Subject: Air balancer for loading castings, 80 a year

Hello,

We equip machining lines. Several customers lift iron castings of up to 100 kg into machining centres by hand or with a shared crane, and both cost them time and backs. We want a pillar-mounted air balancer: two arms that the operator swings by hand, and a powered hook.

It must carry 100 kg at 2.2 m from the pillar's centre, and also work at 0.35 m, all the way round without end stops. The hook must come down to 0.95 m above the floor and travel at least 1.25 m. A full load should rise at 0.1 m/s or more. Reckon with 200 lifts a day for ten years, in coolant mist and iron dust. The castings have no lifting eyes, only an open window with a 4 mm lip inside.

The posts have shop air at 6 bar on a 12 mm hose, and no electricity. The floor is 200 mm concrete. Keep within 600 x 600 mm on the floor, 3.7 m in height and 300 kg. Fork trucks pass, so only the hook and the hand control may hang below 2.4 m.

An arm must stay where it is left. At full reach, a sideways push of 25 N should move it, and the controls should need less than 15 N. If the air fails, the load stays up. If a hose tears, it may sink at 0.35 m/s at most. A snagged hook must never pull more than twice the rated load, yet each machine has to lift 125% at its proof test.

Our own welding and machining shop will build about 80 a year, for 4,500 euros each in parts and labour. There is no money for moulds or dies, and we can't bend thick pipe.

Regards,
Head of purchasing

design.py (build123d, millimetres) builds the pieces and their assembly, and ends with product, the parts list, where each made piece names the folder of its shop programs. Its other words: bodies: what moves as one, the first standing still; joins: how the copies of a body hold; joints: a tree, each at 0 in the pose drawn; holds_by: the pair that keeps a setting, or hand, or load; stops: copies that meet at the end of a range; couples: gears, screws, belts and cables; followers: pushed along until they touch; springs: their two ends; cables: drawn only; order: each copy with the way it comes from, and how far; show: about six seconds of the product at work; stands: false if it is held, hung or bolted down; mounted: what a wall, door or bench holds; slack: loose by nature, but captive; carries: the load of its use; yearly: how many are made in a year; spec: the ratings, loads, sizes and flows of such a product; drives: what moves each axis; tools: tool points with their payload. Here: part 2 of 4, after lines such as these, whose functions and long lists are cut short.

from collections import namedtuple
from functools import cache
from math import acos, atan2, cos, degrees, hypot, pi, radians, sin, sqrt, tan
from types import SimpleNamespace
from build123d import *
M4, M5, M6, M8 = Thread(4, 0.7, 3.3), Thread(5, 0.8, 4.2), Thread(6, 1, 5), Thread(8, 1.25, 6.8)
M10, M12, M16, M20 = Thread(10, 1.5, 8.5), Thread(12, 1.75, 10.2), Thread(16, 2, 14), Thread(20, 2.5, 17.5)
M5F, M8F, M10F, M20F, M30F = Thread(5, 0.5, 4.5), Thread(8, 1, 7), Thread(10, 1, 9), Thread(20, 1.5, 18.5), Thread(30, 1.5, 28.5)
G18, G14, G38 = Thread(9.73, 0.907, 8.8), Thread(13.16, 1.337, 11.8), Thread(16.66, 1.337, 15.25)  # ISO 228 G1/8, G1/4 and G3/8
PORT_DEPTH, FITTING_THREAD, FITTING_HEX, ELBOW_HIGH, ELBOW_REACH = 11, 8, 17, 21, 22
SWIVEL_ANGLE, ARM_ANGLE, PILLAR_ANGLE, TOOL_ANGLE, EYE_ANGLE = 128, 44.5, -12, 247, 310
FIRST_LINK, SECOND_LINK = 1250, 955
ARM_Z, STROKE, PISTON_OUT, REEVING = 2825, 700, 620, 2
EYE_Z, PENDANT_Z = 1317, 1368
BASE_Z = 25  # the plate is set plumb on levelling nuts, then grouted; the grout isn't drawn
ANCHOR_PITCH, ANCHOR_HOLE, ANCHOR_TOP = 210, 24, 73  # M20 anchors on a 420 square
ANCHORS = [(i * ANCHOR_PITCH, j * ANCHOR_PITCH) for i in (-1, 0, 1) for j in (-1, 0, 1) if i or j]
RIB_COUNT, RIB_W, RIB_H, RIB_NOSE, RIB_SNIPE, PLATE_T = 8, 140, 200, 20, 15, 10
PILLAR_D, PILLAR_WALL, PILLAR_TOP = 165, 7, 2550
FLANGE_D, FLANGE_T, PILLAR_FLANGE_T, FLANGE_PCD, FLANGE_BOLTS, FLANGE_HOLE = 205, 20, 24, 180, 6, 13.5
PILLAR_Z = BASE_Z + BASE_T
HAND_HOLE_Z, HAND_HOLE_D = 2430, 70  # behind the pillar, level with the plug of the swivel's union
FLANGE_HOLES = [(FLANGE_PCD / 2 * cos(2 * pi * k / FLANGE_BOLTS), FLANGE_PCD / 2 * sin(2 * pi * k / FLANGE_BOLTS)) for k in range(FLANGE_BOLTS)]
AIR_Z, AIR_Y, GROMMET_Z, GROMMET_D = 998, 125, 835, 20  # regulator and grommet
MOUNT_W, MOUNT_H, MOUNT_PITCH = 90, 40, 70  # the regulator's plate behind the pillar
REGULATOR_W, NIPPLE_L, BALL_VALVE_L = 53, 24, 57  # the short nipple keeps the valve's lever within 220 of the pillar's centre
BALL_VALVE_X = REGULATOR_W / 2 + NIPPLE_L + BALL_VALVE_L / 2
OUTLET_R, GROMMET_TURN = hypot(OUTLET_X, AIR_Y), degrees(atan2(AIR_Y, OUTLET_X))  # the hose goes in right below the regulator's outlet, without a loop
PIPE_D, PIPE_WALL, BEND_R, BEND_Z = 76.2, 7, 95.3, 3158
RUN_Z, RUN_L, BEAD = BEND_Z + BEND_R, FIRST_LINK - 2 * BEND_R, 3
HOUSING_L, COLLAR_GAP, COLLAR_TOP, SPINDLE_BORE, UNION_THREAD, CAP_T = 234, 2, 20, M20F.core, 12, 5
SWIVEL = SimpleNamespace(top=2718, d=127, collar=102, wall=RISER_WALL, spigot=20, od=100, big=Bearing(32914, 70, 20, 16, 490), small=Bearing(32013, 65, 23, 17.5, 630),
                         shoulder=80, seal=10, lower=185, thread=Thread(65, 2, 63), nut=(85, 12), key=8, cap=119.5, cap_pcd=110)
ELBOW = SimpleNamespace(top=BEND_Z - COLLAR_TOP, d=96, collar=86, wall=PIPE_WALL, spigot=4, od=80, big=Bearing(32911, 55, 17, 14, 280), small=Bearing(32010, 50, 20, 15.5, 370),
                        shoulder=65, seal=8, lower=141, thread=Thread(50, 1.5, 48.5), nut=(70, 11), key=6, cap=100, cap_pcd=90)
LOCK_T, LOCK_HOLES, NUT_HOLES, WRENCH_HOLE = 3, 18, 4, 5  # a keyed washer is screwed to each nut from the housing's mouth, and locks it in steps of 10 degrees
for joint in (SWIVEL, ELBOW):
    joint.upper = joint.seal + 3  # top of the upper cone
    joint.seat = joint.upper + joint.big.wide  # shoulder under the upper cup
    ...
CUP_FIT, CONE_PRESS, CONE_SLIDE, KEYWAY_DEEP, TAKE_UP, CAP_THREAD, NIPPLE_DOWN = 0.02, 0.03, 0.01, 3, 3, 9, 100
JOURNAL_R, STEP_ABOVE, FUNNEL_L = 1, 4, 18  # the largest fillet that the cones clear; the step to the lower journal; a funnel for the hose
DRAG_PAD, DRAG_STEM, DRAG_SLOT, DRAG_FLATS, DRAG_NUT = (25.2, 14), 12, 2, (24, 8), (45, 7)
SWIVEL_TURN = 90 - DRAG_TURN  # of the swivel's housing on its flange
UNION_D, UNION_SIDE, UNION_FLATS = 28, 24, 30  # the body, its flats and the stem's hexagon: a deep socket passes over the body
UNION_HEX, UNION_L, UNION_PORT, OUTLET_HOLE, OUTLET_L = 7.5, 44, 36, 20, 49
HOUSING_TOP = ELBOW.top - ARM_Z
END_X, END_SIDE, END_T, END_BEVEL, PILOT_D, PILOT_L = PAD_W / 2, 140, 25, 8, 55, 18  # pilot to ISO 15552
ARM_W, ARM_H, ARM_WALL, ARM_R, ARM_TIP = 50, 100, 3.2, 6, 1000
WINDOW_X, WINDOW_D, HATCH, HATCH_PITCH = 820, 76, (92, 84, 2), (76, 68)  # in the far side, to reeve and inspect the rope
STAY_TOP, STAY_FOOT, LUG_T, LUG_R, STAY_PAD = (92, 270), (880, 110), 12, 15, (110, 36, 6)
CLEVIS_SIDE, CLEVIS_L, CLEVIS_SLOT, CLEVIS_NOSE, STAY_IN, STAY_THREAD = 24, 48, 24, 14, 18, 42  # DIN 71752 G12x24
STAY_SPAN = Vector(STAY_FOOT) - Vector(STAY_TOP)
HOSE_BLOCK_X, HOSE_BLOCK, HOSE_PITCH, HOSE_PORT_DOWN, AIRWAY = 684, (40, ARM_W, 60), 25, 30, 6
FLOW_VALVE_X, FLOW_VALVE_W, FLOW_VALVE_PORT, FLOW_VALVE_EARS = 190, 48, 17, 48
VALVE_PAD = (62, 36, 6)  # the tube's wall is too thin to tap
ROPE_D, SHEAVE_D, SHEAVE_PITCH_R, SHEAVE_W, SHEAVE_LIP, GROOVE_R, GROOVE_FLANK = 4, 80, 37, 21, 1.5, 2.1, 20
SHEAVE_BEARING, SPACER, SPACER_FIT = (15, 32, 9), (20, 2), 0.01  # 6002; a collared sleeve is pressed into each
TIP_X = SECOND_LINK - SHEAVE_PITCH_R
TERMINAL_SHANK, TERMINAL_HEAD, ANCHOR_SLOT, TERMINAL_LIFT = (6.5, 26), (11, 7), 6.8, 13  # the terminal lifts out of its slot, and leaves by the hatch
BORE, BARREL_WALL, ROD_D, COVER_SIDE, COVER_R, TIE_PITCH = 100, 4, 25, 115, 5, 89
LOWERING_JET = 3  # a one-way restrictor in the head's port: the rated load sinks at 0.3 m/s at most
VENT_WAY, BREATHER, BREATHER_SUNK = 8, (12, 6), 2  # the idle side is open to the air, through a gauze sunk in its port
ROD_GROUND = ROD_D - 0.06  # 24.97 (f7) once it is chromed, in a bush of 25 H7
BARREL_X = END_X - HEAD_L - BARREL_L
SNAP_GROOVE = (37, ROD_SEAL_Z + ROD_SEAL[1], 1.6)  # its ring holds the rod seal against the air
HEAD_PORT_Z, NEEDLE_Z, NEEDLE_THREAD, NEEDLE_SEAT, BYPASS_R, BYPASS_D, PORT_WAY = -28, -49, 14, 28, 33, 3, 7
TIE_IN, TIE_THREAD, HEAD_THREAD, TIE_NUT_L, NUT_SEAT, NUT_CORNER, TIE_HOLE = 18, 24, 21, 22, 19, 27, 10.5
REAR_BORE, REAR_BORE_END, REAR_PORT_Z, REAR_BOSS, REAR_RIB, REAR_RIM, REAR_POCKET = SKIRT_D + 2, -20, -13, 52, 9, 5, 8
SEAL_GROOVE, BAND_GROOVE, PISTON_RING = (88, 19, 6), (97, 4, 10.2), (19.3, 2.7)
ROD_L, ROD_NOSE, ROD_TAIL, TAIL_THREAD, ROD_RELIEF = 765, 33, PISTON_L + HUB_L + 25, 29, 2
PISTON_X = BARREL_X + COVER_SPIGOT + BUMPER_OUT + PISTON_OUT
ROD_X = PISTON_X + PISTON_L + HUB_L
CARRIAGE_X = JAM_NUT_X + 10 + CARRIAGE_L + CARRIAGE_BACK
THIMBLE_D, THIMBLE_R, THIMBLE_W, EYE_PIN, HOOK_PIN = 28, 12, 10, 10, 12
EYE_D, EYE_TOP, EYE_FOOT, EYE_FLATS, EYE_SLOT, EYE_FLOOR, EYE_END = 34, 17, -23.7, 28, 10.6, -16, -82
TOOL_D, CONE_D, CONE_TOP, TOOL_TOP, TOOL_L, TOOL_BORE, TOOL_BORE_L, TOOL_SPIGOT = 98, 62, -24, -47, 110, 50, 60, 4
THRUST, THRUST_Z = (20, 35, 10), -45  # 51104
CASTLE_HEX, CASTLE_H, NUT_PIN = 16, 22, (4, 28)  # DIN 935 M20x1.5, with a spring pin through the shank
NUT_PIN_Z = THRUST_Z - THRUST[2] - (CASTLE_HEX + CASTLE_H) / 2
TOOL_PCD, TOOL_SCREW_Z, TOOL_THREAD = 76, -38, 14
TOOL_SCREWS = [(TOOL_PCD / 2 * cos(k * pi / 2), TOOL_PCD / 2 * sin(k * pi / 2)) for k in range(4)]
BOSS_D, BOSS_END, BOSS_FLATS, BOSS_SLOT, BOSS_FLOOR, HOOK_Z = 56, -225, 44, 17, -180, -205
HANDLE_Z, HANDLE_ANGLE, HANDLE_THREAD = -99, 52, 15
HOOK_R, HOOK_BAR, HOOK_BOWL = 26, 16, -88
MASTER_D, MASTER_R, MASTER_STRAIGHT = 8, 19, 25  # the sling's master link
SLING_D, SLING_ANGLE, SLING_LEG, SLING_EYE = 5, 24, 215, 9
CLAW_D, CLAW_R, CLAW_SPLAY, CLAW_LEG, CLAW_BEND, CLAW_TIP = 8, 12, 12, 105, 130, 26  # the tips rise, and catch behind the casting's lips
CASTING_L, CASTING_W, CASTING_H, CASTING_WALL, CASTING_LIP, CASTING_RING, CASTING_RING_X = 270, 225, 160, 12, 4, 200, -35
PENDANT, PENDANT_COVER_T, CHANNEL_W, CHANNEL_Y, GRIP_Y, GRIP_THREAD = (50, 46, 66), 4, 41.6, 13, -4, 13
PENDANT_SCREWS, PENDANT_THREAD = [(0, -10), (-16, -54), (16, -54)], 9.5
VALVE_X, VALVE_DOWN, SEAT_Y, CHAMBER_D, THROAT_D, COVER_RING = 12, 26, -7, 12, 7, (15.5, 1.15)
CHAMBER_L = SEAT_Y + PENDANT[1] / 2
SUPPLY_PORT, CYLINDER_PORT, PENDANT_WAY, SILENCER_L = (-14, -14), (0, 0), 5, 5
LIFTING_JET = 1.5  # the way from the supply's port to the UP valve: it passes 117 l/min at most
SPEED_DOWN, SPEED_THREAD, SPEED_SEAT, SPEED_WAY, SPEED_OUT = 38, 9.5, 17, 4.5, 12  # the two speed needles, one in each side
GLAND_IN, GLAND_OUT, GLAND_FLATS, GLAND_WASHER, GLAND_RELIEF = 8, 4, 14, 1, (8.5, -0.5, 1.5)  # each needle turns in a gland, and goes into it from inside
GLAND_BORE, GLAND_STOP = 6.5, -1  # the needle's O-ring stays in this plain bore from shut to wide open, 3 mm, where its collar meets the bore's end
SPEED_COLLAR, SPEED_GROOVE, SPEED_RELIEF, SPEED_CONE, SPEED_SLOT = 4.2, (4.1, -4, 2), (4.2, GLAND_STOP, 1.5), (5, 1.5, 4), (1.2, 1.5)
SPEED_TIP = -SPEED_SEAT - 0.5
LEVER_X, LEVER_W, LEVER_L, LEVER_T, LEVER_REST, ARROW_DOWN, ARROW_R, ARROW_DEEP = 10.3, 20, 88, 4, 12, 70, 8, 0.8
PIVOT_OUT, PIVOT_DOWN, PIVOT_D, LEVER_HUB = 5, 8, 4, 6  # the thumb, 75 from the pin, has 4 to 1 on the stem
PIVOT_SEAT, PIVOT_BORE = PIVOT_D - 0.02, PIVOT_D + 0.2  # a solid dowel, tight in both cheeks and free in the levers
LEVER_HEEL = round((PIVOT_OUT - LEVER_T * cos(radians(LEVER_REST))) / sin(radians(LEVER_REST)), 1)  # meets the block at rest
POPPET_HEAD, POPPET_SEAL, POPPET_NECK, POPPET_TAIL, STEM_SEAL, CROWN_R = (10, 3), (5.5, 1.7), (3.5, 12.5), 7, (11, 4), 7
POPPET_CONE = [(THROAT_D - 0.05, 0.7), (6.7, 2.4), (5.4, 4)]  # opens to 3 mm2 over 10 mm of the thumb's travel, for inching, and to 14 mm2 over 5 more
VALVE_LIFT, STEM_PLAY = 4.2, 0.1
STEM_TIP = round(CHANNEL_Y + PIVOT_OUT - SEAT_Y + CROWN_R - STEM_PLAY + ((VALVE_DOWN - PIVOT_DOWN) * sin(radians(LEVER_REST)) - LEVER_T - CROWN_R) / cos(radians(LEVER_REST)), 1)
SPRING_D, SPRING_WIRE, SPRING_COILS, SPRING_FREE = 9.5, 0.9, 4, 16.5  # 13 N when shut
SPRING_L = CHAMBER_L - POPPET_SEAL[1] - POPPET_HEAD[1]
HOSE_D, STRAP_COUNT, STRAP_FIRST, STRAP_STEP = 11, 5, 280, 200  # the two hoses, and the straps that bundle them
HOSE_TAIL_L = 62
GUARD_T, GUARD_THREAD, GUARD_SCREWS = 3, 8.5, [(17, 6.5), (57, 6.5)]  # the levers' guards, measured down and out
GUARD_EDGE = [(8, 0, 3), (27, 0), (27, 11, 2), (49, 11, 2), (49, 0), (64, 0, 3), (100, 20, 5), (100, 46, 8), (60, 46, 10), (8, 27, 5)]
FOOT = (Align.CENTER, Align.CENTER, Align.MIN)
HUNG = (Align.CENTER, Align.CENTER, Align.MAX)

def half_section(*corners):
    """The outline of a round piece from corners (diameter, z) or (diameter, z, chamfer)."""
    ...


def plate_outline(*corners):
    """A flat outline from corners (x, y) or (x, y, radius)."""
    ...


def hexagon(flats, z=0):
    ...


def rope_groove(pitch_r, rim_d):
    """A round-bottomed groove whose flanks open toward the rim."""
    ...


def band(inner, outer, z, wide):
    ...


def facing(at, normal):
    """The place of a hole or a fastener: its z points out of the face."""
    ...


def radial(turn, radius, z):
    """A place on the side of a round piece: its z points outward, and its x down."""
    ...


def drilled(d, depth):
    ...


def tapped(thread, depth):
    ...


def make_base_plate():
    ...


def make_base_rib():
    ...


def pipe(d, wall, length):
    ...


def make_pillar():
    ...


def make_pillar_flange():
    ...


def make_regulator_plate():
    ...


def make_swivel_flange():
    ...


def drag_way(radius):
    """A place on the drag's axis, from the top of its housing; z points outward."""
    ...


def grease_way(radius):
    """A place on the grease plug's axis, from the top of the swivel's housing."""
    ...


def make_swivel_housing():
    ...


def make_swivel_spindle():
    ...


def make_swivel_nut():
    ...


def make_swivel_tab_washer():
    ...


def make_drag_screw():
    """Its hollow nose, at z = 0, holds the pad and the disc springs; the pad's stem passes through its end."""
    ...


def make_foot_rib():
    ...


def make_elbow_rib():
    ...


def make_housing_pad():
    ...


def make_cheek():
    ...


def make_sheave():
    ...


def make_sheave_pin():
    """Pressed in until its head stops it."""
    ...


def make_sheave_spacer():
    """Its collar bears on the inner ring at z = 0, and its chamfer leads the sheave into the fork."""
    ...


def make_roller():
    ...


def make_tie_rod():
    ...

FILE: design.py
def make_piston_rod():
    """Its origin is the shoulder that the piston bears on."""
    with BuildPart() as rod:
        revolve(half_section((0, -ROD_TAIL), (M16.d, -ROD_TAIL, 1.5), (M16.d, 0), (ROD_GROUND, 0, 0.5), (ROD_GROUND, ROD_L - 3), (ROD_D - 2, ROD_L),
                             (M20F.d, ROD_L), (M20F.d, ROD_L + ROD_NOSE, 1.2), (0, ROD_L + ROD_NOSE)), Axis.Z)
        revolve(band(M20F.d - 2.3, ROD_D, ROD_L, ROD_RELIEF), Axis.Z, mode=Mode.SUBTRACT)
    return rod.part


# ================================================================ tool
def make_thimble():
    bore, half = EYE_PIN + 0.1, THIMBLE_W / 2
    with BuildPart() as thimble:
        revolve(half_section((bore, -half), (THIMBLE_D, -half, 0.5), (THIMBLE_D, half, 0.5), (bore, half)), Axis.Z)
        revolve(rope_groove(THIMBLE_R, THIMBLE_D), Axis.Z, mode=Mode.SUBTRACT)
    return thimble.part


def make_swivel_eye():
    shank = THRUST[0] - 0.02
    with BuildPart() as eye:
        revolve(half_section((0, EYE_END), (shank, EYE_END, 1.2), (shank, EYE_FOOT), (EYE_D, EYE_FOOT, 1), (EYE_D, EYE_TOP, 6), (0, EYE_TOP)), Axis.Z)
        with Locations((0, 0, EYE_FLOOR)):
            Box(EYE_D, EYE_SLOT, 2 * EYE_D, align=FOOT, mode=Mode.SUBTRACT)
            with GridLocations(0, EYE_FLATS + EYE_D, 1, 2):
                Box(EYE_D, EYE_D, 2 * EYE_D, align=FOOT, mode=Mode.SUBTRACT)
        with Locations(facing((0, EYE_D / 2, 0), (0, 1, 0))):
            drilled(EYE_PIN + 0.1, EYE_D)
        with Locations(facing((0, EYE_D / 2, NUT_PIN_Z), (0, 1, 0))):
            drilled(NUT_PIN[0], EYE_D)
    return eye.part


def make_tool_cap():
    bore, seat, spigot, foot = THRUST[0] + 0.3, THRUST[1] - CUP_FIT, TOOL_BORE - 0.1, TOOL_TOP - TOOL_SPIGOT
    with BuildPart() as cap:
        revolve(half_section((bore, CONE_TOP, 0.5), (CONE_D, CONE_TOP), (TOOL_D, TOOL_TOP + 3), (TOOL_D, TOOL_TOP, 0.5), (spigot, TOOL_TOP), (spigot, foot, 0.7),
                             (seat, foot, 0.5), (seat, THRUST_Z), (bore, THRUST_Z)), Axis.Z)
        with Locations(*[(x, y, CONE_TOP) for x, y in TOOL_SCREWS]):
            drilled(11, CONE_TOP - TOOL_SCREW_Z)
            drilled(6.6, CONE_TOP - TOOL_TOP)
    return cap.part


def handle_ways():
    return [Vector(s, 0, 0).rotate(Axis.Z, HANDLE_ANGLE) for s in (1, -1)]


def make_tool_body():
    """The weight that keeps the empty rope taut, with the hook's fork below."""
    under, floor = TOOL_TOP - TOOL_L, TOOL_TOP - TOOL_BORE_L
    with BuildPart() as body:
        revolve(half_section((0, floor), (TOOL_BORE, floor), (TOOL_BORE, TOOL_TOP, 0.7), (TOOL_D, TOOL_TOP, 0.5), (TOOL_D, under, 4), (BOSS_D + 14, under),
                             (BOSS_D, under - 10), (BOSS_D, BOSS_END), (0, BOSS_END)), Axis.Z)
        fillet(body.edges().sort_by(Axis.Z)[0], 12)
        with Locations((0, 0, BOSS_FLOOR)):
            Box(BOSS_SLOT, BOSS_D, BOSS_D, align=HUNG, mode=Mode.SUBTRACT)
            with GridLocations(BOSS_FLATS + BOSS_D, 0, 2, 1):
                Box(BOSS_D, BOSS_D, BOSS_D, align=HUNG, mode=Mode.SUBTRACT)
        with Locations(facing((BOSS_D / 2, 0, HOOK_Z), (1, 0, 0))):
            drilled(HOOK_PIN + 0.1, BOSS_D)
        with Locations(*[(x, y, TOOL_TOP) for x, y in TOOL_SCREWS]):
            tapped(M6, TOOL_THREAD)
        with Locations(*[facing(way * TOOL_D / 2 + (0, 0, HANDLE_Z), way) for way in handle_ways()]):
            tapped(M8, HANDLE_THREAD)
    return body.part


def claw_line():
    """The centre line of one half of a claw, from its apex down to its tip."""
    splay, bend, inward = radians(CLAW_SPLAY), radians(CLAW_BEND), Vector(-1, 0, 0)
    down = Vector(0, sin(splay), -cos(splay))
    shoulder = Vector(0, CLAW_R * cos(splay), CLAW_R * (sin(splay) - 1))
    knee = shoulder + down * CLAW_LEG
    toe = knee + down * CLAW_R * sin(bend) + inward * CLAW_R * (1 - cos(bend))
    return shoulder, knee, toe, toe + (down * cos(bend) + inward * sin(bend)) * CLAW_TIP


def make_claw():
    shoulder, knee, toe, tip = claw_line()
    other = [Vector(p.X, -p.Y, p.Z) for p in (shoulder, knee, toe, tip)]
    with BuildPart() as claw:
        with BuildLine() as path:
            Line(other[3], other[2])
            TangentArc(other[2], other[1], tangent=other[2] - other[3])
            Line(other[1], other[0])
            ThreePointArc(other[0], (0, 0, 0), shoulder)
            Line(shoulder, knee)
            TangentArc(knee, toe, tangent=knee - shoulder)
            Line(toe, tip)
        with BuildSketch(Plane(origin=other[3], z_dir=other[2] - other[3])):
            Circle(CLAW_D / 2)
        sweep(path=path.wire())
    return claw.part


# ================================================================ pendant
def make_pendant_block():
    """Two poppet valves side by side, their stems under two levers in a channel. Each valve's throat leads down a link hole, past its speed needle, to the cylinder's port in the middle.
    UP, at -x, has the supply in its chamber; DOWN, at +x, has the silencer."""
    length, depth, high = PENDANT
    with BuildPart() as block:
        Box(length, depth, high, align=HUNG)
        chamfer(block.edges().filter_by(Axis.Z).group_by(Axis.Y)[-1], 1.5)
        with Locations((0, CHANNEL_Y, 0)):
            Box(CHANNEL_W, depth, high, align=(Align.CENTER, Align.MIN, Align.MAX), mode=Mode.SUBTRACT)
        for s in (-1, 1):
            with Locations(facing((s * VALVE_X, -depth / 2, -VALVE_DOWN), (0, -1, 0))):
                drilled(*COVER_RING)
                drilled(CHAMBER_D, CHAMBER_L)
                drilled(THROAT_D, depth)
            with Locations(facing((s * VALVE_X, CHANNEL_Y, -VALVE_DOWN), (0, 1, 0))):
                drilled(*STEM_SEAL)
            with Locations(facing((s * length / 2, CYLINDER_PORT[1], -SPEED_DOWN), (s, 0, 0))):
                drilled(M10F.d, SPEED_THREAD)
                drilled(M10F.core, SPEED_SEAT)
                drilled(SPEED_WAY, length / 2)
            with Locations(facing((s * VALVE_X, CYLINDER_PORT[1], -high), (0, 0, -1))):
                drilled(M5.d, 7)
                drilled(M5.core, high - VALVE_DOWN)
        for port, way, down in ((SUPPLY_PORT, LIFTING_JET, VALVE_DOWN), (CYLINDER_PORT, PENDANT_WAY, SPEED_DOWN + 2)):
            with Locations(port):
                tapped(G14, PORT_DEPTH)
                drilled(way, down)
        with Locations(facing((length / 2, SUPPLY_PORT[1], -VALVE_DOWN), (1, 0, 0))):
            drilled(G18.d, length / 2 - VALVE_X)  # exhaust
        with Locations(facing((length / 2, CHANNEL_Y + PIVOT_OUT, -PIVOT_DOWN), (1, 0, 0))):
            drilled(PIVOT_SEAT, length)
        with Locations(*[facing((x, -depth / 2, z), (0, -1, 0)) for x, z in PENDANT_SCREWS]):
            tapped(M4, PENDANT_THREAD)
        with Locations(facing((0, GRIP_Y, -high), (0, 0, -1))):
            tapped(M10, GRIP_THREAD)
        with Locations(*[facing((s * length / 2, y, -down), (s, 0, 0)) for s in (-1, 1) for down, y in GUARD_SCREWS]):
            tapped(M4, GUARD_THREAD)
    return block.part


def make_pendant_cover():
    """Closes both chambers, seats their springs and stops the poppets' tails."""
    with BuildPart() as cover:
        with BuildSketch():
            RectangleRounded(PENDANT[0], PENDANT[2], 2, align=(Align.CENTER, Align.MAX))
        extrude(amount=PENDANT_COVER_T)
        with Locations(*[(x, z, PENDANT_COVER_T) for x, z in PENDANT_SCREWS]):
            CounterSinkHole(2.25, 4.5, counter_sink_angle=90)
    return cover.part


def make_needle_gland():
    """Its origin is on the pendant's side. The needle's thread runs in its head."""
    with BuildPart() as gland:
        extrude(hexagon(GLAND_FLATS, GLAND_WASHER), GLAND_OUT - GLAND_WASHER)
        revolve(half_section((0, -GLAND_IN), (M10F.d, -GLAND_IN, 0.6), (M10F.d, GLAND_WASHER), (0, GLAND_WASHER)), Axis.Z)
        revolve(band(GLAND_RELIEF[0], M10F.d, *GLAND_RELIEF[1:]), Axis.Z, mode=Mode.SUBTRACT)
        revolve(half_section((0, -GLAND_IN), (GLAND_BORE + 0.6, -GLAND_IN), (GLAND_BORE, 0.6 - GLAND_IN), (GLAND_BORE, GLAND_STOP), (M5F.d, GLAND_STOP), (M5F.d, GLAND_OUT), (0, GLAND_OUT)),
                Axis.Z, mode=Mode.SUBTRACT)
    return gland.part


def make_speed_needle():
    """Its origin is on the pendant's side. It is drawn wide open, with its collar against the gland: it can't be backed out further. In use it is set further in, and locked."""
    (nose, tip, cone), collar, under = SPEED_CONE, GLAND_BORE - 0.1, GLAND_STOP - SPEED_COLLAR
    with BuildPart() as needle:
        revolve(half_section((0, SPEED_TIP), (tip, SPEED_TIP), (nose, SPEED_TIP + cone), (nose, under), (collar, under), (collar, GLAND_STOP), (M5F.d, GLAND_STOP),
                             (M5F.d, SPEED_OUT, 0.4), (0, SPEED_OUT)), Axis.Z)
        for root, z, wide in (SPEED_GROOVE, SPEED_RELIEF):
            revolve(band(root, GLAND_BORE, z, wide), Axis.Z, mode=Mode.SUBTRACT)
        with Locations((0, 0, SPEED_OUT)):
            Box(M5F.d, *SPEED_SLOT, align=HUNG, mode=Mode.SUBTRACT)
    return needle.part


def lever(arrow):
    """It hangs from its pin, along x through the origin. An arrow is sunk where the thumb goes, and points the way that the hook moves."""
    with BuildPart() as part:
        extrude(Plane.XZ * plate_outline((-LEVER_W / 2, -LEVER_L, 8), (LEVER_W / 2, -LEVER_L, 8), (LEVER_W / 2, LEVER_HEEL), (-LEVER_W / 2, LEVER_HEEL)), LEVER_T, dir=(0, -1, 0))
        with Locations((0, 0, LEVER_HEEL)):
            Box(LEVER_W, LEVER_T, LEVER_HEEL + LEVER_HUB, align=(Align.CENTER, Align.MIN, Align.MAX))
        with BuildSketch(Plane.XZ) as mark:
            with Locations((0, -ARROW_DOWN)):
                RegularPolygon(ARROW_R, 3, rotation=arrow)
            fillet(mark.vertices(), 1.1)
        extrude(amount=ARROW_DEEP, mode=Mode.SUBTRACT)
        with Locations(facing((LEVER_W / 2, 0, 0), (1, 0, 0))):
            drilled(PIVOT_BORE, LEVER_W)
    return part.part


def make_up_lever():
    return lever(90)


def make_down_lever():
    return lever(-90)


def make_lever_guard():
    """A flat plate for either side of the pendant, proud of both levers; its x points down. The notch clears the needle's gland."""
    with BuildPart() as guard:
        with BuildSketch():
            add(plate_outline(*GUARD_EDGE))
            with Locations(*GUARD_SCREWS):
                Circle(2.25, mode=Mode.SUBTRACT)
        extrude(amount=GUARD_T)
    return guard.part


def make_poppet():
    """Its origin is on the seat. A long cone meters the air, the lever bears on its crowned tip, and its tail stops it against the cover."""
    stem, seal, head, tail = THROAT_D - 0.05, -POPPET_SEAL[1], -POPPET_SEAL[1] - POPPET_HEAD[1], VALVE_LIFT - CHAMBER_L
    with BuildPart() as poppet:
        revolve(half_section((0, tail), (POPPET_TAIL, tail, 0.5), (POPPET_TAIL, head), (POPPET_HEAD[0], head), (POPPET_HEAD[0], seal), (stem, seal), *POPPET_CONE,
                             (stem, POPPET_CONE[-1][1] + 1), (stem, STEM_TIP - 1), (0, STEM_TIP - 1)), Axis.Z)
        with BuildSketch(Plane.XZ):
            with Locations((0, STEM_TIP - CROWN_R)):
                Circle(CROWN_R)
            with Locations((0, STEM_TIP - 1)):
                Rectangle(stem / 2, 2, align=Align.MIN, mode=Mode.INTERSECT)
        revolve(axis=Axis.Z)
        for root, z, wide in poppet_grooves():
            revolve(band(root, THROAT_D, z, wide), Axis.Z, mode=Mode.SUBTRACT)
    return poppet.part


def poppet_grooves():
    """Seat ring and air neck, as (root, z, width)."""
    return [(POPPET_SEAL[0], -POPPET_SEAL[1], 2.1), (POPPET_NECK[0], POPPET_CONE[-1][1], POPPET_NECK[1] - POPPET_CONE[-1][1])]


def make_poppet_spring():
    return pipe(SPRING_D, SPRING_WIRE, SPRING_L)


# ================================================================ bought parts
@cache
def ring(inner, outer, high, edge=0.0):
    with BuildPart() as part:
        revolve(half_section(*[(d, z, edge) if edge else (d, z) for d, z in ((inner, 0), (outer, 0), (outer, high), (inner, high))]), Axis.Z)
    return part.part


@cache
def o_ring(bore, cord):
    with BuildPart() as part:
        Torus((bore + cord) / 2, cord / 2)
    return part.part


@cache
def nut(d, flats, high, collar=0):
    with BuildPart() as part:
        extrude(hexagon(flats), high)
        revolve(half_section((d, 0), (flats, 0), (flats * 1.16, flats * 0.06), (flats * 1.16, high - flats * 0.06), (flats, high), (d, high)), Axis.Z, mode=Mode.INTERSECT)
        if collar:
            revolve(half_section((d, high), (flats * 0.94, high), (flats * 0.8, high + collar), (d, high + collar)), Axis.Z)
    return part.part


@cache
def hex_bolt(d, length, flats, high):
    with BuildPart() as part:
        add(nut(d, flats, high))
        revolve(half_section((0, -length), (d, -length, 0.6), (d, high), (0, high)), Axis.Z)
    return part.part


@cache
def socket_screw(d, length, kind="cap"):
    head_d, key = {4: (7, 3 if kind == "cap" else 2.5), 5: (8.5, 4), 6: (10, 5), 8: (13, 5), 10: (16, 8)}[d]
    head, top = {"cap": ([(d, 0), (head_d, 0), (head_d, d, d / 10)], d),
                 "button": ([(d, 0), (1.75 * d, 0), (1.75 * d, 0.08 * d), (1.59 * d, 0.22 * d), (1.25 * d, 0.41 * d), (0.72 * d, 0.55 * d)], 0.55 * d),
                 "countersunk": ([(d, -0.62 * d), (2.24 * d, 0)], 0),
                 "set": ([(d, 0)], 0)}[kind]
    with BuildPart() as part:
        revolve(half_section((0, -length), (d, -length, 0.5), *head, (0, top)), Axis.Z)
        extrude(hexagon(key if kind in ("cap", "button") else d / 2, top), -0.4 * d, mode=Mode.SUBTRACT)
    return part.part


def make_anchor_stud():
    """Only what stands above the floor is drawn; 125 mm more are bonded in the concrete"""
    with BuildPart() as part:
        revolve(half_section((0, 0), (M20.d, 0), (M20.d, ANCHOR_TOP, 1.5), (0, ANCHOR_TOP)), Axis.Z)
    return part.part


@cache
def dowel(d, length, edge):
    with BuildPart() as part:
        revolve(half_section((0, 0), (d, 0, edge), (d, length, edge), (0, length)), Axis.Z)
    return part.part


@cache
def clevis_pin(d, grip, groove, clip):
    """Its head bears on z = 0; the clip's groove begins just past the grip."""
    with BuildPart() as part:
        revolve(half_section((0, 3), (d + 5, 3, 0.8), (d + 5, 0), (d - 0.02, 0), (d - 0.02, -grip - 4.5, 0.8), (0, -grip - 4.5)), Axis.Z)
        revolve(band(groove, d, -grip - 0.2, -clip - 0.05), Axis.Z, mode=Mode.SUBTRACT)
    return part.part


@cache
def e_clip(groove, outer, thick):
    with BuildPart() as part:
        with BuildSketch():
            Circle(outer / 2)
            Circle(groove / 2, mode=Mode.SUBTRACT)
            Rectangle(outer, 0.84 * groove, align=(Align.MIN, Align.CENTER), mode=Mode.SUBTRACT)
        extrude(amount=thick)
    return part.part


def raceway(j, z):
    """Diameter of a tapered bearing's outer track, at z above the cup's back face."""
    return j.od - 13 + 0.55 * z


def make_cup(j, bearing):
    with BuildPart() as part:
        revolve(half_section((raceway(j, 0), 0), (j.od, 0, 1), (j.od, bearing.cup, 0.3), (raceway(j, bearing.cup), bearing.cup)), Axis.Z)
    return part.part


def make_cone(j, bearing):
    """The inner ring with its rollers and cage."""
    _, bore, wide, cup, _ = bearing
    with BuildPart() as part:
        revolve(half_section((bore, 0, 0.5), (bore + 7, 0), (bore + 7, 2), (raceway(j, 2) - 0.06, 2), (raceway(j, cup) - 0.06, cup), (raceway(j, cup) - 3, (cup + wide) / 2),
                             (bore + 13, (cup + wide) / 2), (bore + 13, wide), (bore, wide, JOURNAL_R + 0.2)), Axis.Z)
    return part.part


def make_lip_seal(j):
    with BuildPart() as part:
        revolve(half_section((j.od, 0, 0.8), (j.od, j.seal), (j.shoulder + 1, j.seal), (j.shoulder + 2, j.seal - 3), (j.shoulder - 0.4, 2), (j.shoulder + 2, 0.8),
                             (j.shoulder + 7, 0.8), (j.shoulder + 7, j.seal - 2.5), (j.od - 5, j.seal - 2.5), (j.od - 5, 0)), Axis.Z)
    return part.part


def make_rod_seal(rod, d, high):
    """A thin sealing lip and a thin wiper lip, each with a groove behind it, in a steel case."""
    wall = d - rod
    half = [(d, 0, high / 16), (rod + 0.7 * wall, 0), (rod + 0.6 * wall, 0.36 * high), (rod + 0.36 * wall, 0.36 * high), (rod + 0.16 * wall, 0), (rod - 0.1 - 0.08 * wall, 0.06 * high),
            (rod + 0.15 * wall, 0.45 * high)]
    with BuildPart() as part:
        revolve(half_section(*half, *[(across, high - z) for across, z, *_ in half[::-1]]), Axis.Z)
    return part.part


def make_piston_seal():
    """A U-cup, open toward the air on the rod's side; only its thin outer lip touches the barrel."""
    root, high = SEAL_GROOVE[0], SEAL_GROOVE[2] - 0.5
    with BuildPart() as part:
        revolve(half_section((root, 0), (BORE - 1, 0), (BORE - 1, 2.5), (BORE + 0.6, high - 0.6), (BORE - 0.2, high), (BORE - 1.2, high), (BORE - 4, 2.2), (root + 4, 2.2),
                             (root + 2, high), (root - 0.6, high)), Axis.Z)
    return part.part


def make_snap_ring():
    with BuildPart() as part:
        add(ring(SNAP_GROOVE[0] - 4.6, SNAP_GROOVE[0], 1.5))
        Box(SNAP_GROOVE[0], 9, 1.5, align=(Align.MIN, Align.CENTER, Align.MIN), mode=Mode.SUBTRACT)
    return part.part


def make_tie_nut():
    """A sleeve nut with a hexagon socket."""
    with BuildPart() as part:
        revolve(half_section((M10.d, 0), (17, 0), (17, TIE_NUT_L, 1), (0, TIE_NUT_L), (0, TIE_IN - 3), (M10.d, TIE_IN - 3)), Axis.Z)
        extrude(hexagon(8, TIE_NUT_L), -TIE_NUT_L / 2, mode=Mode.SUBTRACT)
    return part.part


def make_drag_nut():
    d, high = DRAG_NUT
    with BuildPart() as part:
        add(ring(M30F.d, d, high, 0.8))
        with PolarLocations(d / 2, 4):
            Box(4, 5, high, align=FOOT, mode=Mode.SUBTRACT)
    return part.part


def make_grease_plug():
    with BuildPart() as part:
        revolve(half_section((0, -FITTING_THREAD), (G14.d, -FITTING_THREAD, 0.7), (G14.d, 0, 0.7), (0, 0)), Axis.Z)
        extrude(hexagon(6), -4, mode=Mode.SUBTRACT)
    return part.part

def make_union_stem():
    """Screws into the spindle, and grips the 10 mm hose."""
    with BuildPart() as part:
        extrude(hexagon(UNION_FLATS), 0.5 - UNION_HEX)
        revolve(half_section((0, -UNION_HEX - 20), (14, -UNION_HEX - 20), (14, 0), (M20F.d, 0), (M20F.d, UNION_THREAD, 1), (0, UNION_THREAD)), Axis.Z)
        with Locations((0, 0, UNION_THREAD)):
            drilled(10, 14)
            drilled(8, 50)
    return part.part


def union_body(side_port):
    with BuildPart() as part:
        with BuildSketch(Plane.XY.offset(-UNION_HEX)):
            Circle(UNION_D / 2)
            Rectangle(UNION_SIDE, UNION_D + 1, mode=Mode.INTERSECT)
        extrude(amount=-UNION_L)
        with Locations((0, 0, -UNION_HEX)):
            drilled(14.06, 20.05)
            drilled(8, UNION_PORT + 3)
        with Locations(facing((UNION_SIDE / 2, 0, -UNION_HEX - UNION_PORT), (1, 0, 0)) if side_port else facing((0, 0, -UNION_HEX - UNION_L), (0, 0, -1))):
            drilled(G14.d if side_port else 10, FITTING_THREAD + 2)
            drilled(AIRWAY, UNION_SIDE / 2)
    return part.part


def make_pipe_elbow():
    """From the origin, heading +z, round to +x. The beads of its two butt welds are drawn on it"""
    with BuildPart() as part:
        with BuildSketch():
            Circle(PIPE_D / 2)
            Circle(PIPE_D / 2 - PIPE_WALL, mode=Mode.SUBTRACT)
        bend = Axis((BEND_R, 0, 0), (0, 1, 0))
        revolve(axis=bend, revolution_arc=90)
        bead = half_section((PIPE_D - 4, 0), (PIPE_D + 1, 0), (PIPE_D + 3.6, BEAD - 1), (PIPE_D + 3.6, BEAD + 1), (PIPE_D + 1, 2 * BEAD), (PIPE_D - 4, 2 * BEAD))
        ends = revolve(bead, Axis.Z, mode=Mode.PRIVATE)
        with Locations(Location(), facing((BEND_R, 0, BEND_R), (-1, 0, 0))):
            add(ends)
    return part.part


def make_grease_nipple():
    with BuildPart() as part:
        extrude(hexagon(9), 4)
        revolve(half_section((0, -6), (M8F.d, -6, 0.5), (M8F.d, 0), (4.5, 0), (4.5, 6.5), (6.5, 8), (6.5, 9.5), (4, 11), (0, 11)), Axis.Z)
    return part.part


@cache
def straight_fitting(length, sleeve, tube=8):
    """G1/4, with its seat on z = 0."""
    with BuildPart() as part:
        extrude(hexagon(FITTING_HEX), 7)
        revolve(half_section((0, -FITTING_THREAD), (G14.d, -FITTING_THREAD, 0.7), (G14.d, 0), (sleeve, 0), (sleeve, length - 3, 0.5), (tube + 3, length - 3), (tube + 3, length), (0, length)), Axis.Z)
        with Locations((0, 0, length)):
            drilled(tube, 12)
            drilled(AIRWAY, length + FITTING_THREAD)
    return part.part


def make_hose_tail():
    """A G1/4 nipple, its swivel nut and the crimped ferrule."""
    with BuildPart() as part:
        for z in (0, 13):
            extrude(hexagon(FITTING_HEX, z), 9)
        revolve(half_section((0, -FITTING_THREAD), (G14.d, -FITTING_THREAD, 0.7), (G14.d, 0), (11, 0), (11, 32), (14.5, 32, 1), (14.5, HOSE_TAIL_L, 1), (0, HOSE_TAIL_L)), Axis.Z)
        with Locations((0, 0, HOSE_TAIL_L)):
            drilled(HOSE_D, 22)
            drilled(AIRWAY, HOSE_TAIL_L + FITTING_THREAD)
    return part.part


def make_check_valve():
    """A non-return valve with a hose tail; air passes toward its thread only. Its poppet isn't drawn"""
    with BuildPart() as part:
        add(make_hose_tail())
        revolve(half_section((AIRWAY, 8), (16, 8), (16, 29, 2), (AIRWAY, 29)), Axis.Z)
    return part.part


@cache
def elbow_fitting(thread, tube):
    """A swivelling push-in elbow; the tube leaves along +x."""
    with BuildPart() as part:
        extrude(hexagon(round(thread.d + 3)), 7)
        revolve(half_section((0, -FITTING_THREAD), (thread.d, -FITTING_THREAD, 0.7), (thread.d, 0), (tube + 7, 0), (tube + 7, ELBOW_HIGH + tube / 2 + 4, 2), (0, ELBOW_HIGH + tube / 2 + 4)), Axis.Z)
        with Locations(facing((ELBOW_REACH, 0, ELBOW_HIGH), (1, 0, 0))):
            Cylinder(tube / 2 + 3, ELBOW_REACH, align=HUNG)
            drilled(tube, 12)
            drilled(AIRWAY - 1, ELBOW_REACH)
        with Locations((0, 0, ELBOW_HIGH + 3)):
            drilled(AIRWAY, ELBOW_HIGH + 3 + FITTING_THREAD)
    return part.part


def make_lowering_valve():
    """An elbow that lets air in freely, and out only through a fixed jet. Its non-return lip isn't drawn"""
    with BuildPart() as part:
        add(elbow_fitting(G14, 8))
        revolve(band(LOWERING_JET, AIRWAY + 1, -FITTING_THREAD, 3), Axis.Z)
    return part.part


def make_breather():
    """A slotted ring that lets air in and out freely. The wire gauze across its bore isn't drawn"""
    bore, length = BREATHER
    with BuildPart() as part:
        revolve(half_section((bore, -length), (G38.d, -length, 0.7), (G38.d, 0, 0.7), (bore, 0)), Axis.Z)
        Box(G38.d, 1.6, 1.5, align=HUNG, mode=Mode.SUBTRACT)
    return part.part


def make_relief_valve():
    """Set and sealed by its maker; it blows off through the four holes. Its disc and spring aren't drawn"""
    with BuildPart() as part:
        extrude(hexagon(FITTING_HEX), 9)
        revolve(half_section((0, -FITTING_THREAD), (G14.d, -FITTING_THREAD, 0.7), (G14.d, 0), (16, 0), (16, 30, 1), (11, 30), (11, 36, 1), (0, 36)), Axis.Z)
        with Locations((0, 0, 6)):
            drilled(8, 6 + FITTING_THREAD)
        with Locations(*[facing((8 * x, 8 * y, 14), (x, y, 0)) for x, y in ((1, 0), (0, 1), (-1, 0), (0, -1))]):
            drilled(4.5, 4)
    return part.part


def make_cushion_needle():
    """Its origin is on the head's side; the cone stands half open in its seat."""
    with BuildPart() as part:
        revolve(half_section((0, -NEEDLE_SEAT - 3), (1, -NEEDLE_SEAT - 3), (3.5, -NEEDLE_SEAT + 2), (3.5, -21), (M8F.core, -20), (M8F.core, -11), (M8F.d, -10.5), (M8F.d, 15, 0.6), (0, 15)), Axis.Z)
        extrude(hexagon(4, 15), -4, mode=Mode.SUBTRACT)
    return part.part


def make_silencer():
    with BuildPart() as part:
        extrude(hexagon(12), 3)
        revolve(half_section((0, -SILENCER_L), (G18.d, -SILENCER_L, 0.5), (G18.d, 0), (10.5, 0), (10.5, 4, 0.8), (0, 4)), Axis.Z)
        drilled(6.5, SILENCER_L)
    return part.part


def make_hose_strap():
    """Drawn tight, it sinks a little into both hoses."""
    with BuildPart() as part:
        with BuildSketch():
            SlotCenterToCenter(HOSE_D, HOSE_D + 2.4, rotation=90)
            with Locations((0, HOSE_D + 2)):
                Rectangle(6, 4)
            SlotCenterToCenter(HOSE_D, HOSE_D - 0.8, rotation=90, mode=Mode.SUBTRACT)
        extrude(amount=2.4, both=True)
    return part.part


def make_castle_nut():
    with BuildPart() as part:
        add(nut(M20F.d, 30, CASTLE_HEX))
        revolve(band(M20F.d, 28, CASTLE_HEX, CASTLE_H - CASTLE_HEX), Axis.Z)
        with Locations((0, 0, CASTLE_HEX)), PolarLocations(0, 3, 90):
            Box(30, NUT_PIN[0] + 0.5, CASTLE_H, align=FOOT, mode=Mode.SUBTRACT)
    return part.part


def make_rope_terminal():
    """A steel sleeve with a head, swaged on over its whole length; the head bears at z = 0."""
    (shank, length), (head, high) = TERMINAL_SHANK, TERMINAL_HEAD
    with BuildPart() as part:
        revolve(half_section((ROPE_D, -length), (shank, -length, 1), (shank, 0), (head, 0, 0.8), (head, high, 2), (ROPE_D, high)), Axis.Z)
    return part.part


def make_flow_valve():
    with BuildPart() as part:
        Box(26, FLOW_VALVE_W, 30, align=FOOT)
        chamfer(part.edges().filter_by(Axis.Y).group_by(Axis.Z)[-1], 3)
        Box(FLOW_VALVE_EARS + 10, 16, 5, align=FOOT)
        revolve(half_section((0, 28), (19, 28), (19, 44, 2), (10, 44), (10, 54), (36, 54, 1.5), (36, 74, 2), (0, 74)), Axis.Z)
        with Locations((0, 0, 64)), PolarLocations(18.6, 18):
            Cylinder(1.6, 20, mode=Mode.SUBTRACT)
        with Locations(*[(s * FLOW_VALVE_EARS / 2, 0, 5) for s in (-1, 1)]):
            drilled(4.5, 5)
        with Locations(*[facing((0, s * FLOW_VALVE_W / 2, FLOW_VALVE_PORT), (0, s, 0)) for s in (-1, 1)]):
            drilled(G14.d, PORT_DEPTH)
            drilled(AIRWAY, FLOW_VALVE_W / 2)
    return part.part


def make_filter_regulator():
    """Ports along x, gauge toward +y, ears toward the pillar."""
    half, back = REGULATOR_W / 2, PILLAR_D / 2 + PLATE_T - AIR_Y
    with BuildPart() as part:
        Box(REGULATOR_W, REGULATOR_W, 44)
        chamfer(part.edges().filter_by(Axis.Z), 6)
        revolve(half_section((0, -125), (10, -125), (10, -112), (30, -112), (46, -95), (46, 34, 4), (30, 34), (30, 44), (38, 44), (36, 84, 3), (0, 84)), Axis.Z)
        with Locations(facing((0, back, 0), (0, 1, 0))):
            Cylinder(15, 12, align=FOOT)
        with Locations((0, back, 0)):
            Box(MOUNT_W - 4, 4, 24, align=(Align.CENTER, Align.MIN, Align.CENTER))
        with Locations(facing((0, half, 0), (0, 1, 0))):
            Cylinder(20, 18, align=FOOT)
        with Locations(*[facing((s * MOUNT_PITCH / 2, back + 4, 0), (0, 1, 0)) for s in (-1, 1)]):
            drilled(6.6, 4)
        with Locations(*[facing((s * half, 0, 0), (s, 0, 0)) for s in (-1, 1)]):
            drilled(G38.d, PORT_DEPTH)
            drilled(9, half)
    return part.part


def make_long_nipple():
    with BuildPart() as part:
        revolve(half_section((9, -FITTING_THREAD), (G38.d, -FITTING_THREAD, 0.7), (G38.d, 0), (19, 0), (19, NIPPLE_L), (G38.d, NIPPLE_L), (G38.d, NIPPLE_L + FITTING_THREAD, 0.7), (9, NIPPLE_L + FITTING_THREAD)), Axis.Z)
        extrude(hexagon(21, NIPPLE_L - 12), 9)
        with Locations((0, 0, NIPPLE_L)):
            drilled(9, NIPPLE_L)
    return part.part


def make_ball_valve_body():
    half = BALL_VALVE_L / 2
    with BuildPart() as part:
        Cylinder(13.5, 30, rotation=(0, 90, 0))
        for x in (-half, 15):
            extrude(Plane.YZ * hexagon(22, x), half - 15)
        Cylinder(7, 17, align=FOOT)
        with Locations((0, 0, 17)):
            drilled(8.06, 11)
        revolve(band(0, 10.1, 6, 2.1), Axis.Z, mode=Mode.SUBTRACT)
        with Locations(*[facing((s * half, 0, 0), (s, 0, 0)) for s in (-1, 1)]):
            drilled(G38.d, PORT_DEPTH)
            drilled(9, half)
    return part.part


def make_ball_valve_lever():
    with BuildPart() as part:
        with Locations((0, 0, 6.05)):
            Cylinder(4, 17, align=FOOT)
            Cylinder(5, 2, align=FOOT)
        with BuildSketch(Plane.XY.offset(17.2)), Locations((38, 0)):
            SlotOverall(92, 15)
        extrude(amount=5)
    return part.part


def make_grommet():
    with BuildPart() as part:
        revolve(half_section((10.5, -12), (GROMMET_D, -12, 1), (GROMMET_D, 0), (27, 0), (27, 3, 1), (10.5, 3)), Axis.Z)
    return part.part


def make_blanking_plug():
    with BuildPart() as part:
        revolve(half_section((HAND_HOLE_D - 6, -18), (HAND_HOLE_D, -18, 1), (HAND_HOLE_D, 0), (HAND_HOLE_D + 8, 0), (HAND_HOLE_D + 8, 3, 1.5), (0, 3), (0, 0), (HAND_HOLE_D - 6, 0)), Axis.Z)
    return part.part


def make_clevis():
    """Its pin lies along y through the origin, and its thread runs along +z."""
    with BuildPart() as part:
        with Locations((0, 0, -CLEVIS_NOSE)):
            Box(CLEVIS_SIDE, CLEVIS_SIDE, CLEVIS_NOSE + CLEVIS_SLOT + 8, align=FOOT)
        chamfer(part.edges().filter_by(Axis.Y).group_by(Axis.Z)[0], 5)
        Cylinder(10, CLEVIS_L, align=FOOT)
        with Locations((0, 0, CLEVIS_SLOT)):
            Box(CLEVIS_SIDE, LUG_T + 0.3, CLEVIS_L, align=HUNG, mode=Mode.SUBTRACT)
        Cylinder(M12.d / 2, CLEVIS_SIDE, rotation=(90, 0, 0), mode=Mode.SUBTRACT)
        with Locations((0, 0, CLEVIS_L)):
            drilled(M12.d, CLEVIS_L - CLEVIS_SLOT)
    return part.part


def make_rope_ferrule():
    """Round two strands side by side along z. Drawn oval, as it is before the press rounds it"""
    (d, length), apart = FERRULE, ROPE_D + 0.2
    with BuildPart() as part:
        with BuildSketch(), Locations((-apart / 2, 0)):
            SlotCenterToCenter(apart, d)
        extrude(amount=length / 2, both=True)
        with Locations((0, 0, length / 2), (-apart, 0, length / 2)):
            drilled(ROPE_D + 0.1, length)
    return part.part


def make_handle():
    with BuildPart() as part:
        revolve(half_section((0, -12), (M8.d, -12, 0.6), (M8.d, 0), (14, 0), (22, 66), (0, 66)), Axis.Z)
        fillet(part.edges().sort_by(Axis.Z)[-1], 5)
    return part.part


def make_grip():
    with BuildPart() as part:
        revolve(half_section((0, -10), (M10.d, -10, 0.6), (M10.d, 0), (32, 0), (32, 8), (27, 16), (30, 70), (27, 120), (33, 128), (33, 136, 3), (0, 136)), Axis.Z)
    return part.part


def make_hook():
    """An eye hook with its latch. It hangs on a pin along x through the origin."""
    start, rise = HOOK_BOWL + 2 * HOOK_R * sin(pi / 3), (HOOK_R / 2, HOOK_BOWL + HOOK_R * sin(pi / 3))
    tip = Vector(0, -HOOK_R * cos(0.3), HOOK_BOWL + HOOK_R * sin(0.3))
    with BuildPart() as part:
        with BuildLine(Plane.YZ) as path:
            Line((0, -26), (0, start))
            TangentArc((0, start), rise, tangent=(0, -1))
            ThreePointArc(rise, (0, HOOK_BOWL - HOOK_R), (tip.Y, tip.Z))
        with BuildSketch(Plane.XY.offset(-26)):
            Circle(HOOK_BAR / 2)
        sweep(path=path.wire())
        with Locations(facing(tip, (0, sin(0.3), cos(0.3)))):
            Cone(HOOK_BAR / 2, 3, 16, align=FOOT)
        with Locations((0, 0, -26)):
            Cone(HOOK_BAR / 2, 4.5, 13, align=FOOT)
        with BuildSketch(Plane.YZ):
            with Locations((0, -0.5)):
                Circle(16.5)
                Circle(HOOK_PIN / 2 + 0.5, mode=Mode.SUBTRACT)
            Polygon((-4, -34), (-21, -70), (-19, -71), (-2, -35), align=None)
        extrude(amount=5, both=True)
    return part.part


def make_master_link():
    """It stands in the xz plane; its origin is the centre of the lower bow."""
    with BuildPart() as part:
        with BuildLine(Plane.XZ) as path:
            Line((MASTER_R, 0), (MASTER_R, MASTER_STRAIGHT))
            ThreePointArc((MASTER_R, MASTER_STRAIGHT), (0, MASTER_STRAIGHT + MASTER_R), (-MASTER_R, MASTER_STRAIGHT))
            Line((-MASTER_R, MASTER_STRAIGHT), (-MASTER_R, 0))
            ThreePointArc((-MASTER_R, 0), (0, -MASTER_R), (MASTER_R, 0))
        with BuildSketch(), Locations((MASTER_R, 0)):
            Circle(MASTER_D / 2)
        sweep(path=path.wire())
    return part.part


def make_sling():
    """One leg: a wire rope with a swaged eye at each end. It hangs from the middle of its upper eye."""
    with BuildPart() as part:
        with Locations((0, 0, -SLING_EYE)):
            Cylinder(SLING_D / 2, SLING_LEG - 2 * SLING_EYE, align=HUNG)
        for z, way, across in ((0, -1, (1, 0, 0)), (-SLING_LEG, 1, (0, 1, 0))):
            with Locations(facing((0, 0, z + way * SLING_EYE), (0, 0, way))):
                Cylinder(5.5, 26, align=FOOT)
            with Locations(facing((0, 0, z), across)):
                Torus(SLING_EYE, SLING_D / 2)
    return part.part


def make_casting():
    """The workpiece, an iron casting. Its origin is on the ceiling of the window that the claws reach into"""
    middle, lug = CASTING_WALL - CASTING_H / 2, CASTING_RING / 2 + 14
    ears = [*[(i * (CASTING_W / 2 - 6), middle + j * (CASTING_H / 2 - 6)) for i in (-1, 1) for j in (-1, 1)], (0, middle - CASTING_H / 2 - 12)]
    with BuildPart() as part:
        with BuildSketch(Plane.YZ), Locations((0, middle)):
            RectangleRounded(CASTING_W, CASTING_H, 35)
        extrude(amount=CASTING_L / 2, both=True)
        with BuildSketch(Plane.YZ.offset(CASTING_L / 2)), Locations(*ears):
            Circle(15)
        extrude(amount=-16)
        with BuildSketch(Plane.XZ), Locations((CASTING_RING_X, middle)):
            Circle(CASTING_RING / 2 - 1)
        extrude(amount=CASTING_W / 2 + 14, both=True)
        with BuildSketch(Plane.XZ.offset(-CASTING_W / 2 + 65)), Locations((CASTING_RING_X, middle + lug - 10)):
            RectangleRounded(130, 90, 22)
            with GridLocations(86, 0, 2, 1), Locations((0, 22)):
                Circle(10, mode=Mode.SUBTRACT)
        extrude(amount=-40)
        for wall, length in ((CASTING_WALL, CASTING_L / 2 - CASTING_WALL), (CASTING_WALL + CASTING_LIP, CASTING_L)):
            with BuildSketch(Plane.YZ), Locations((0, middle)):
                RectangleRounded(CASTING_W - 2 * wall, CASTING_H - 2 * wall, 25)
            extrude(amount=length, both=True, mode=Mode.SUBTRACT)
        with BuildSketch(Plane.XZ), Locations((CASTING_RING_X, middle)):
            Circle(CASTING_RING / 2 - 22)
        extrude(amount=CASTING_W, both=True, mode=Mode.SUBTRACT)
        for side in (-1, 1):
            with BuildSketch(Plane.XZ.offset(side * (CASTING_W / 2 + 14))), Locations((CASTING_RING_X, middle)), PolarLocations(CASTING_RING / 2 - 11, 6):
                Circle(M8.d / 2)
            extrude(amount=-side * 12, mode=Mode.SUBTRACT)
        with Locations(*[facing((CASTING_L / 2, y, z), (1, 0, 0)) for y, z in ears]):
            drilled(9, 16)
    return part.part


# ================================================================ where the links stand
ALONG, UPRIGHT, FLIP = Rot(0, 90, 0), Rot(90, 0, 0), Rot(180, 0, 0)
POST = Rot(0, 0, PILLAR_ANGLE)
STATION = POST * Pos(0, AIR_Y, AIR_Z)
SHUT_OFF = STATION * Pos(BALL_VALVE_X, 0, 0) * Rot(-90, 0, 0)  # its lever is on the far side
NECK = Rot(0, 0, SWIVEL_ANGLE)
ARM = NECK * Pos(FIRST_LINK, 0, ARM_Z) * Rot(0, 0, ARM_ANGLE - SWIVEL_ANGLE)
SWIVEL_FIXED, SWIVEL_TURNING = POST * Pos(0, 0, SWIVEL.top) * Rot(0, 0, SWIVEL_TURN), NECK * Pos(0, 0, SWIVEL.top)
ELBOW_FIXED, ELBOW_TURNING = NECK * Pos(FIRST_LINK, 0, ELBOW.top), ARM * Pos(0, 0, HOUSING_TOP)
HOUSINGS = ((SWIVEL_FIXED, SWIVEL), (ELBOW_TURNING, ELBOW))
SPINDLES = ((SWIVEL_TURNING, SWIVEL), (ELBOW_FIXED, ELBOW))
DRAGS = [at * drag_way(j.waist / 2) for at, j in HOUSINGS]
HEAD, REAR = ARM * Pos(END_X, 0, 0) * ALONG, ARM * Pos(BARREL_X, 0, 0) * ALONG
NEEDLES = [HEAD * facing((0, -COVER_SIDE / 2, NEEDLE_Z), (0, -1, 0)), REAR * facing((0, COVER_SIDE / 2, REAR_PORT_Z), (0, 1, 0))]
HATCH_SEAT = ARM * Pos(WINDOW_X, ARM_W / 2, 0) * Rot(-90, 0, 0)
PISTON, ROD = ARM * Pos(PISTON_X, 0, 0) * ALONG, ARM * Pos(ROD_X, 0, 0) * ALONG
CARRIAGE, TIP = ARM * Pos(CARRIAGE_X, 0, 0), ARM * Pos(TIP_X, 0, 0)
STAY_WAY = Vector(STAY_SPAN.X, 0, STAY_SPAN.Y).normalized()
STAY = ARM * Plane(origin=(STAY_TOP[0], 0, STAY_TOP[1]), x_dir=Vector(0, 1, 0).cross(STAY_WAY), z_dir=STAY_WAY).location
STAY_ENDS = [STAY, STAY * Pos(0, 0, STAY_SPAN.length) * Rot(0, 180, 0)]
MANIFOLD, THROTTLE = ARM * Pos(HOSE_BLOCK_X, 0, -ARM_H / 2), ARM * Pos(FLOW_VALVE_X, 0, ARM_H / 2 + VALVE_PAD[2])
ROPE_END = ARM * Pos(SECOND_LINK, 0, EYE_Z - ARM_Z)
EYE, TOOL = ROPE_END * Rot(0, 0, EYE_ANGLE - ARM_ANGLE), ROPE_END * Rot(0, 0, TOOL_ANGLE - ARM_ANGLE)
SLING = TOOL * Pos(0, 0, HOOK_Z + HOOK_BOWL - HOOK_R)
MASTER = SLING * Pos(0, 0, (HOOK_BAR + MASTER_D) / 2 - MASTER_R - MASTER_STRAIGHT)
LEG_TOP = MASTER_R + SLING_EYE - (MASTER_D + SLING_D) / 2
CLAW_TOP = LEG_TOP + SLING_LEG + SLING_EYE - (SLING_D + CLAW_D) / 2
LEGS, CLAWS = ([MASTER * Rot(0, 0, turn) * Rot(0, -SLING_ANGLE, 0) * Pos(0, 0, -down) for turn in (0, 180)] for down in (LEG_TOP, CLAW_TOP))
CLAW_TOE, CLAW_END = ((p - (0, 0, CLAW_TOP)).rotate(Axis.Y, -SLING_ANGLE) for p in claw_line()[2:])
LOAD = MASTER * Pos(0, 0, CLAW_END.Z + CLAW_D / 2 * sqrt(1 - (CLAW_END - CLAW_TOE).normalized().Z ** 2))
HAND = ARM * Pos(HOSE_BLOCK_X, 0, PENDANT_Z - ARM_Z) * Rot(0, 0, -ARM_ANGLE)
SEATS = [HAND * Pos(s * VALVE_X, SEAT_Y, -VALVE_DOWN) * Rot(-90, 0, 0) for s in (-1, 1)]  # UP, DOWN
LEVERS = [HAND * Pos(s * LEVER_X, CHANNEL_Y + PIVOT_OUT, -PIVOT_DOWN) * Rot(LEVER_REST, 0, 0) for s in (-1, 1)]
GLANDS = [HAND * facing((s * PENDANT[0] / 2, CYLINDER_PORT[1], -SPEED_DOWN), (s, 0, 0)) for s in (-1, 1)]
PENDANT_BACK = HAND * Pos(0, -PENDANT[1] / 2, 0) * UPRIGHT
STRAPS = [HAND * Pos(0, 0, STRAP_FIRST + k * STRAP_STEP) for k in range(STRAP_COUNT)]
SIDES = (-1, 1)
FERRULE_Z, FERRULE = 64, (7.8, 14)


def on_edge(thick):
    """Stands a flat piece up in the xz plane, centred on it."""
    return Pos(0, thick / 2, 0) * UPRIGHT


if __name__ == "__main__":
    base_rib, foot_rib, elbow_rib, pipe_elbow, pad, cheek = make_base_rib(), make_foot_rib(), make_elbow_rib(), make_pipe_elbow(), make_housing_pad(), make_cheek()
    sheave, sheave_pin, roller, tie_rod, claw, poppet, spring = make_sheave(), make_sheave_pin(), make_roller(), make_tie_rod(), make_claw(), make_poppet(), make_poppet_spring()
    union_stem, nipple, clevis, tail, guard, handle = make_union_stem(), make_grease_nipple(), make_clevis(), make_hose_tail(), make_lever_guard(), make_handle()
    anchor, tie_nut, stem_seal, needle, speed_needle = make_anchor_stud(), make_tie_nut(), make_rod_seal(THROAT_D, *STEM_SEAL), make_cushion_needle(), make_speed_needle()
    drag_screw, drag_nut, gland, spacer, leg, strap = make_drag_screw(), make_drag_nut(), make_needle_gland(), make_sheave_spacer(), make_sling(), make_hose_strap()
    axles = [CARRIAGE * UPRIGHT, TIP * UPRIGHT]
    races = [axle * Pos(0, 0, z) for axle in axles for z in (-SHEAVE_BEARING[2], 0)]
    assembly = Compound(children=[
        POST * Pos(0, 0, BASE_Z) * make_base_plate(),  # Base plate-1
        *[POST * Rot(0, 0, 360 / RIB_COUNT * (k + 0.5)) * Pos(PILLAR_D / 2, 0, PILLAR_Z) * on_edge(PLATE_T) * base_rib for k in range(RIB_COUNT)],  # Base rib
        POST * Pos(0, 0, PILLAR_Z) * make_pillar(),  # Pillar-1
        POST * Pos(0, 0, PILLAR_TOP - PILLAR_FLANGE_T) * make_pillar_flange(),  # Pillar flange-1
        POST * Pos(0, PILLAR_D / 2 + PLATE_T, AIR_Z) * UPRIGHT * make_regulator_plate(),  # Regulator plate-1
        *[POST * Pos(x, y, 0) * anchor for x, y in ANCHORS],  # Anchor stud
        *[POST * Pos(x, y, z) * ring(21, 37, 3) for z in (BASE_Z - 3, PILLAR_Z) for x, y in ANCHORS],  # Anchor washer
        *[POST * Pos(x, y, z) * nut(20, 30, 18) for z in (BASE_Z - 21, PILLAR_Z + 3) for x, y in ANCHORS],  # Anchor nut
        STATION * make_filter_regulator(),  # Filter regulator-1
        *[POST * facing((s * MOUNT_PITCH / 2, PILLAR_D / 2 + PLATE_T + 4, AIR_Z), (0, 1, 0)) * socket_screw(6, 12) for s in SIDES],  # Regulator screw
        STATION * Pos(REGULATOR_W / 2, 0, 0) * ALONG * make_long_nipple(),  # Long nipple-1
        SHUT_OFF * make_ball_valve_body(),  # Shut-off valve-1
        SHUT_OFF * make_ball_valve_lever(),  # Shut-off lever-1
        STATION * Pos(BALL_VALVE_X + BALL_VALVE_L / 2, 0, 0) * ALONG * elbow_fitting(G38, 12),  # Inlet elbow-1
        STATION * Rot(0, 0, 180) * Pos(REGULATOR_W / 2, 0, 0) * ALONG * elbow_fitting(G38, 10),  # Outlet elbow-1
        POST * radial(GROMMET_TURN, PILLAR_D / 2, GROMMET_Z) * make_grommet(),  # Grommet-1
        POST * facing((0, PILLAR_D / 2, HAND_HOLE_Z), (0, 1, 0)) * make_blanking_plug(),  # Blanking plug-1

        POST * Pos(0, 0, PILLAR_TOP) * make_swivel_flange(),  # Swivel flange-1
        SWIVEL_FIXED * make_swivel_housing(),  # Swivel housing-1
        SWIVEL_FIXED * grease_way(FLANGE_D / 2 - 1) * make_grease_plug(),  # Grease plug-1
        *[POST * Pos(x, y, PILLAR_TOP + FLANGE_T) * ring(13, 24, 2.5) for x, y in FLANGE_HOLES],  # Flange washer
        *[POST * Pos(x, y, PILLAR_TOP + FLANGE_T + 2.5) * hex_bolt(12, 35, 18, 7.5) for x, y in FLANGE_HOLES],  # Flange bolt
        SWIVEL_FIXED * Pos(0, 0, -SWIVEL.seat) * make_cup(SWIVEL, SWIVEL.big),  # Swivel upper cup-1
        SWIVEL_FIXED * Pos(0, 0, -SWIVEL.lower) * FLIP * make_cup(SWIVEL, SWIVEL.small),  # Swivel lower cup-1
        SWIVEL_TURNING * Pos(0, 0, -SWIVEL.seat) * make_cone(SWIVEL, SWIVEL.big),  # Swivel upper cone-1
        SWIVEL_TURNING * Pos(0, 0, -SWIVEL.lower) * FLIP * make_cone(SWIVEL, SWIVEL.small),  # Swivel lower cone-1
        SWIVEL_FIXED * Pos(0, 0, -1 - SWIVEL.seal) * make_lip_seal(SWIVEL),  # Swivel seal-1
        SWIVEL_TURNING * make_swivel_spindle(),  # Swivel spindle-1
        SWIVEL_TURNING * Pos(0, 0, -SWIVEL.lock) * make_swivel_tab_washer(),  # Swivel tab washer-1
        SWIVEL_TURNING * Pos(0, 0, LOCK_T - SWIVEL.lock) * make_swivel_nut(),  # Swivel nut-1
        SWIVEL_TURNING * Pos(0, 0, -SWIVEL.end) * union_stem,  # Swivel union stem-1
        SWIVEL_FIXED * Pos(0, 0, -SWIVEL.end) * union_body(False),  # Swivel union body-1
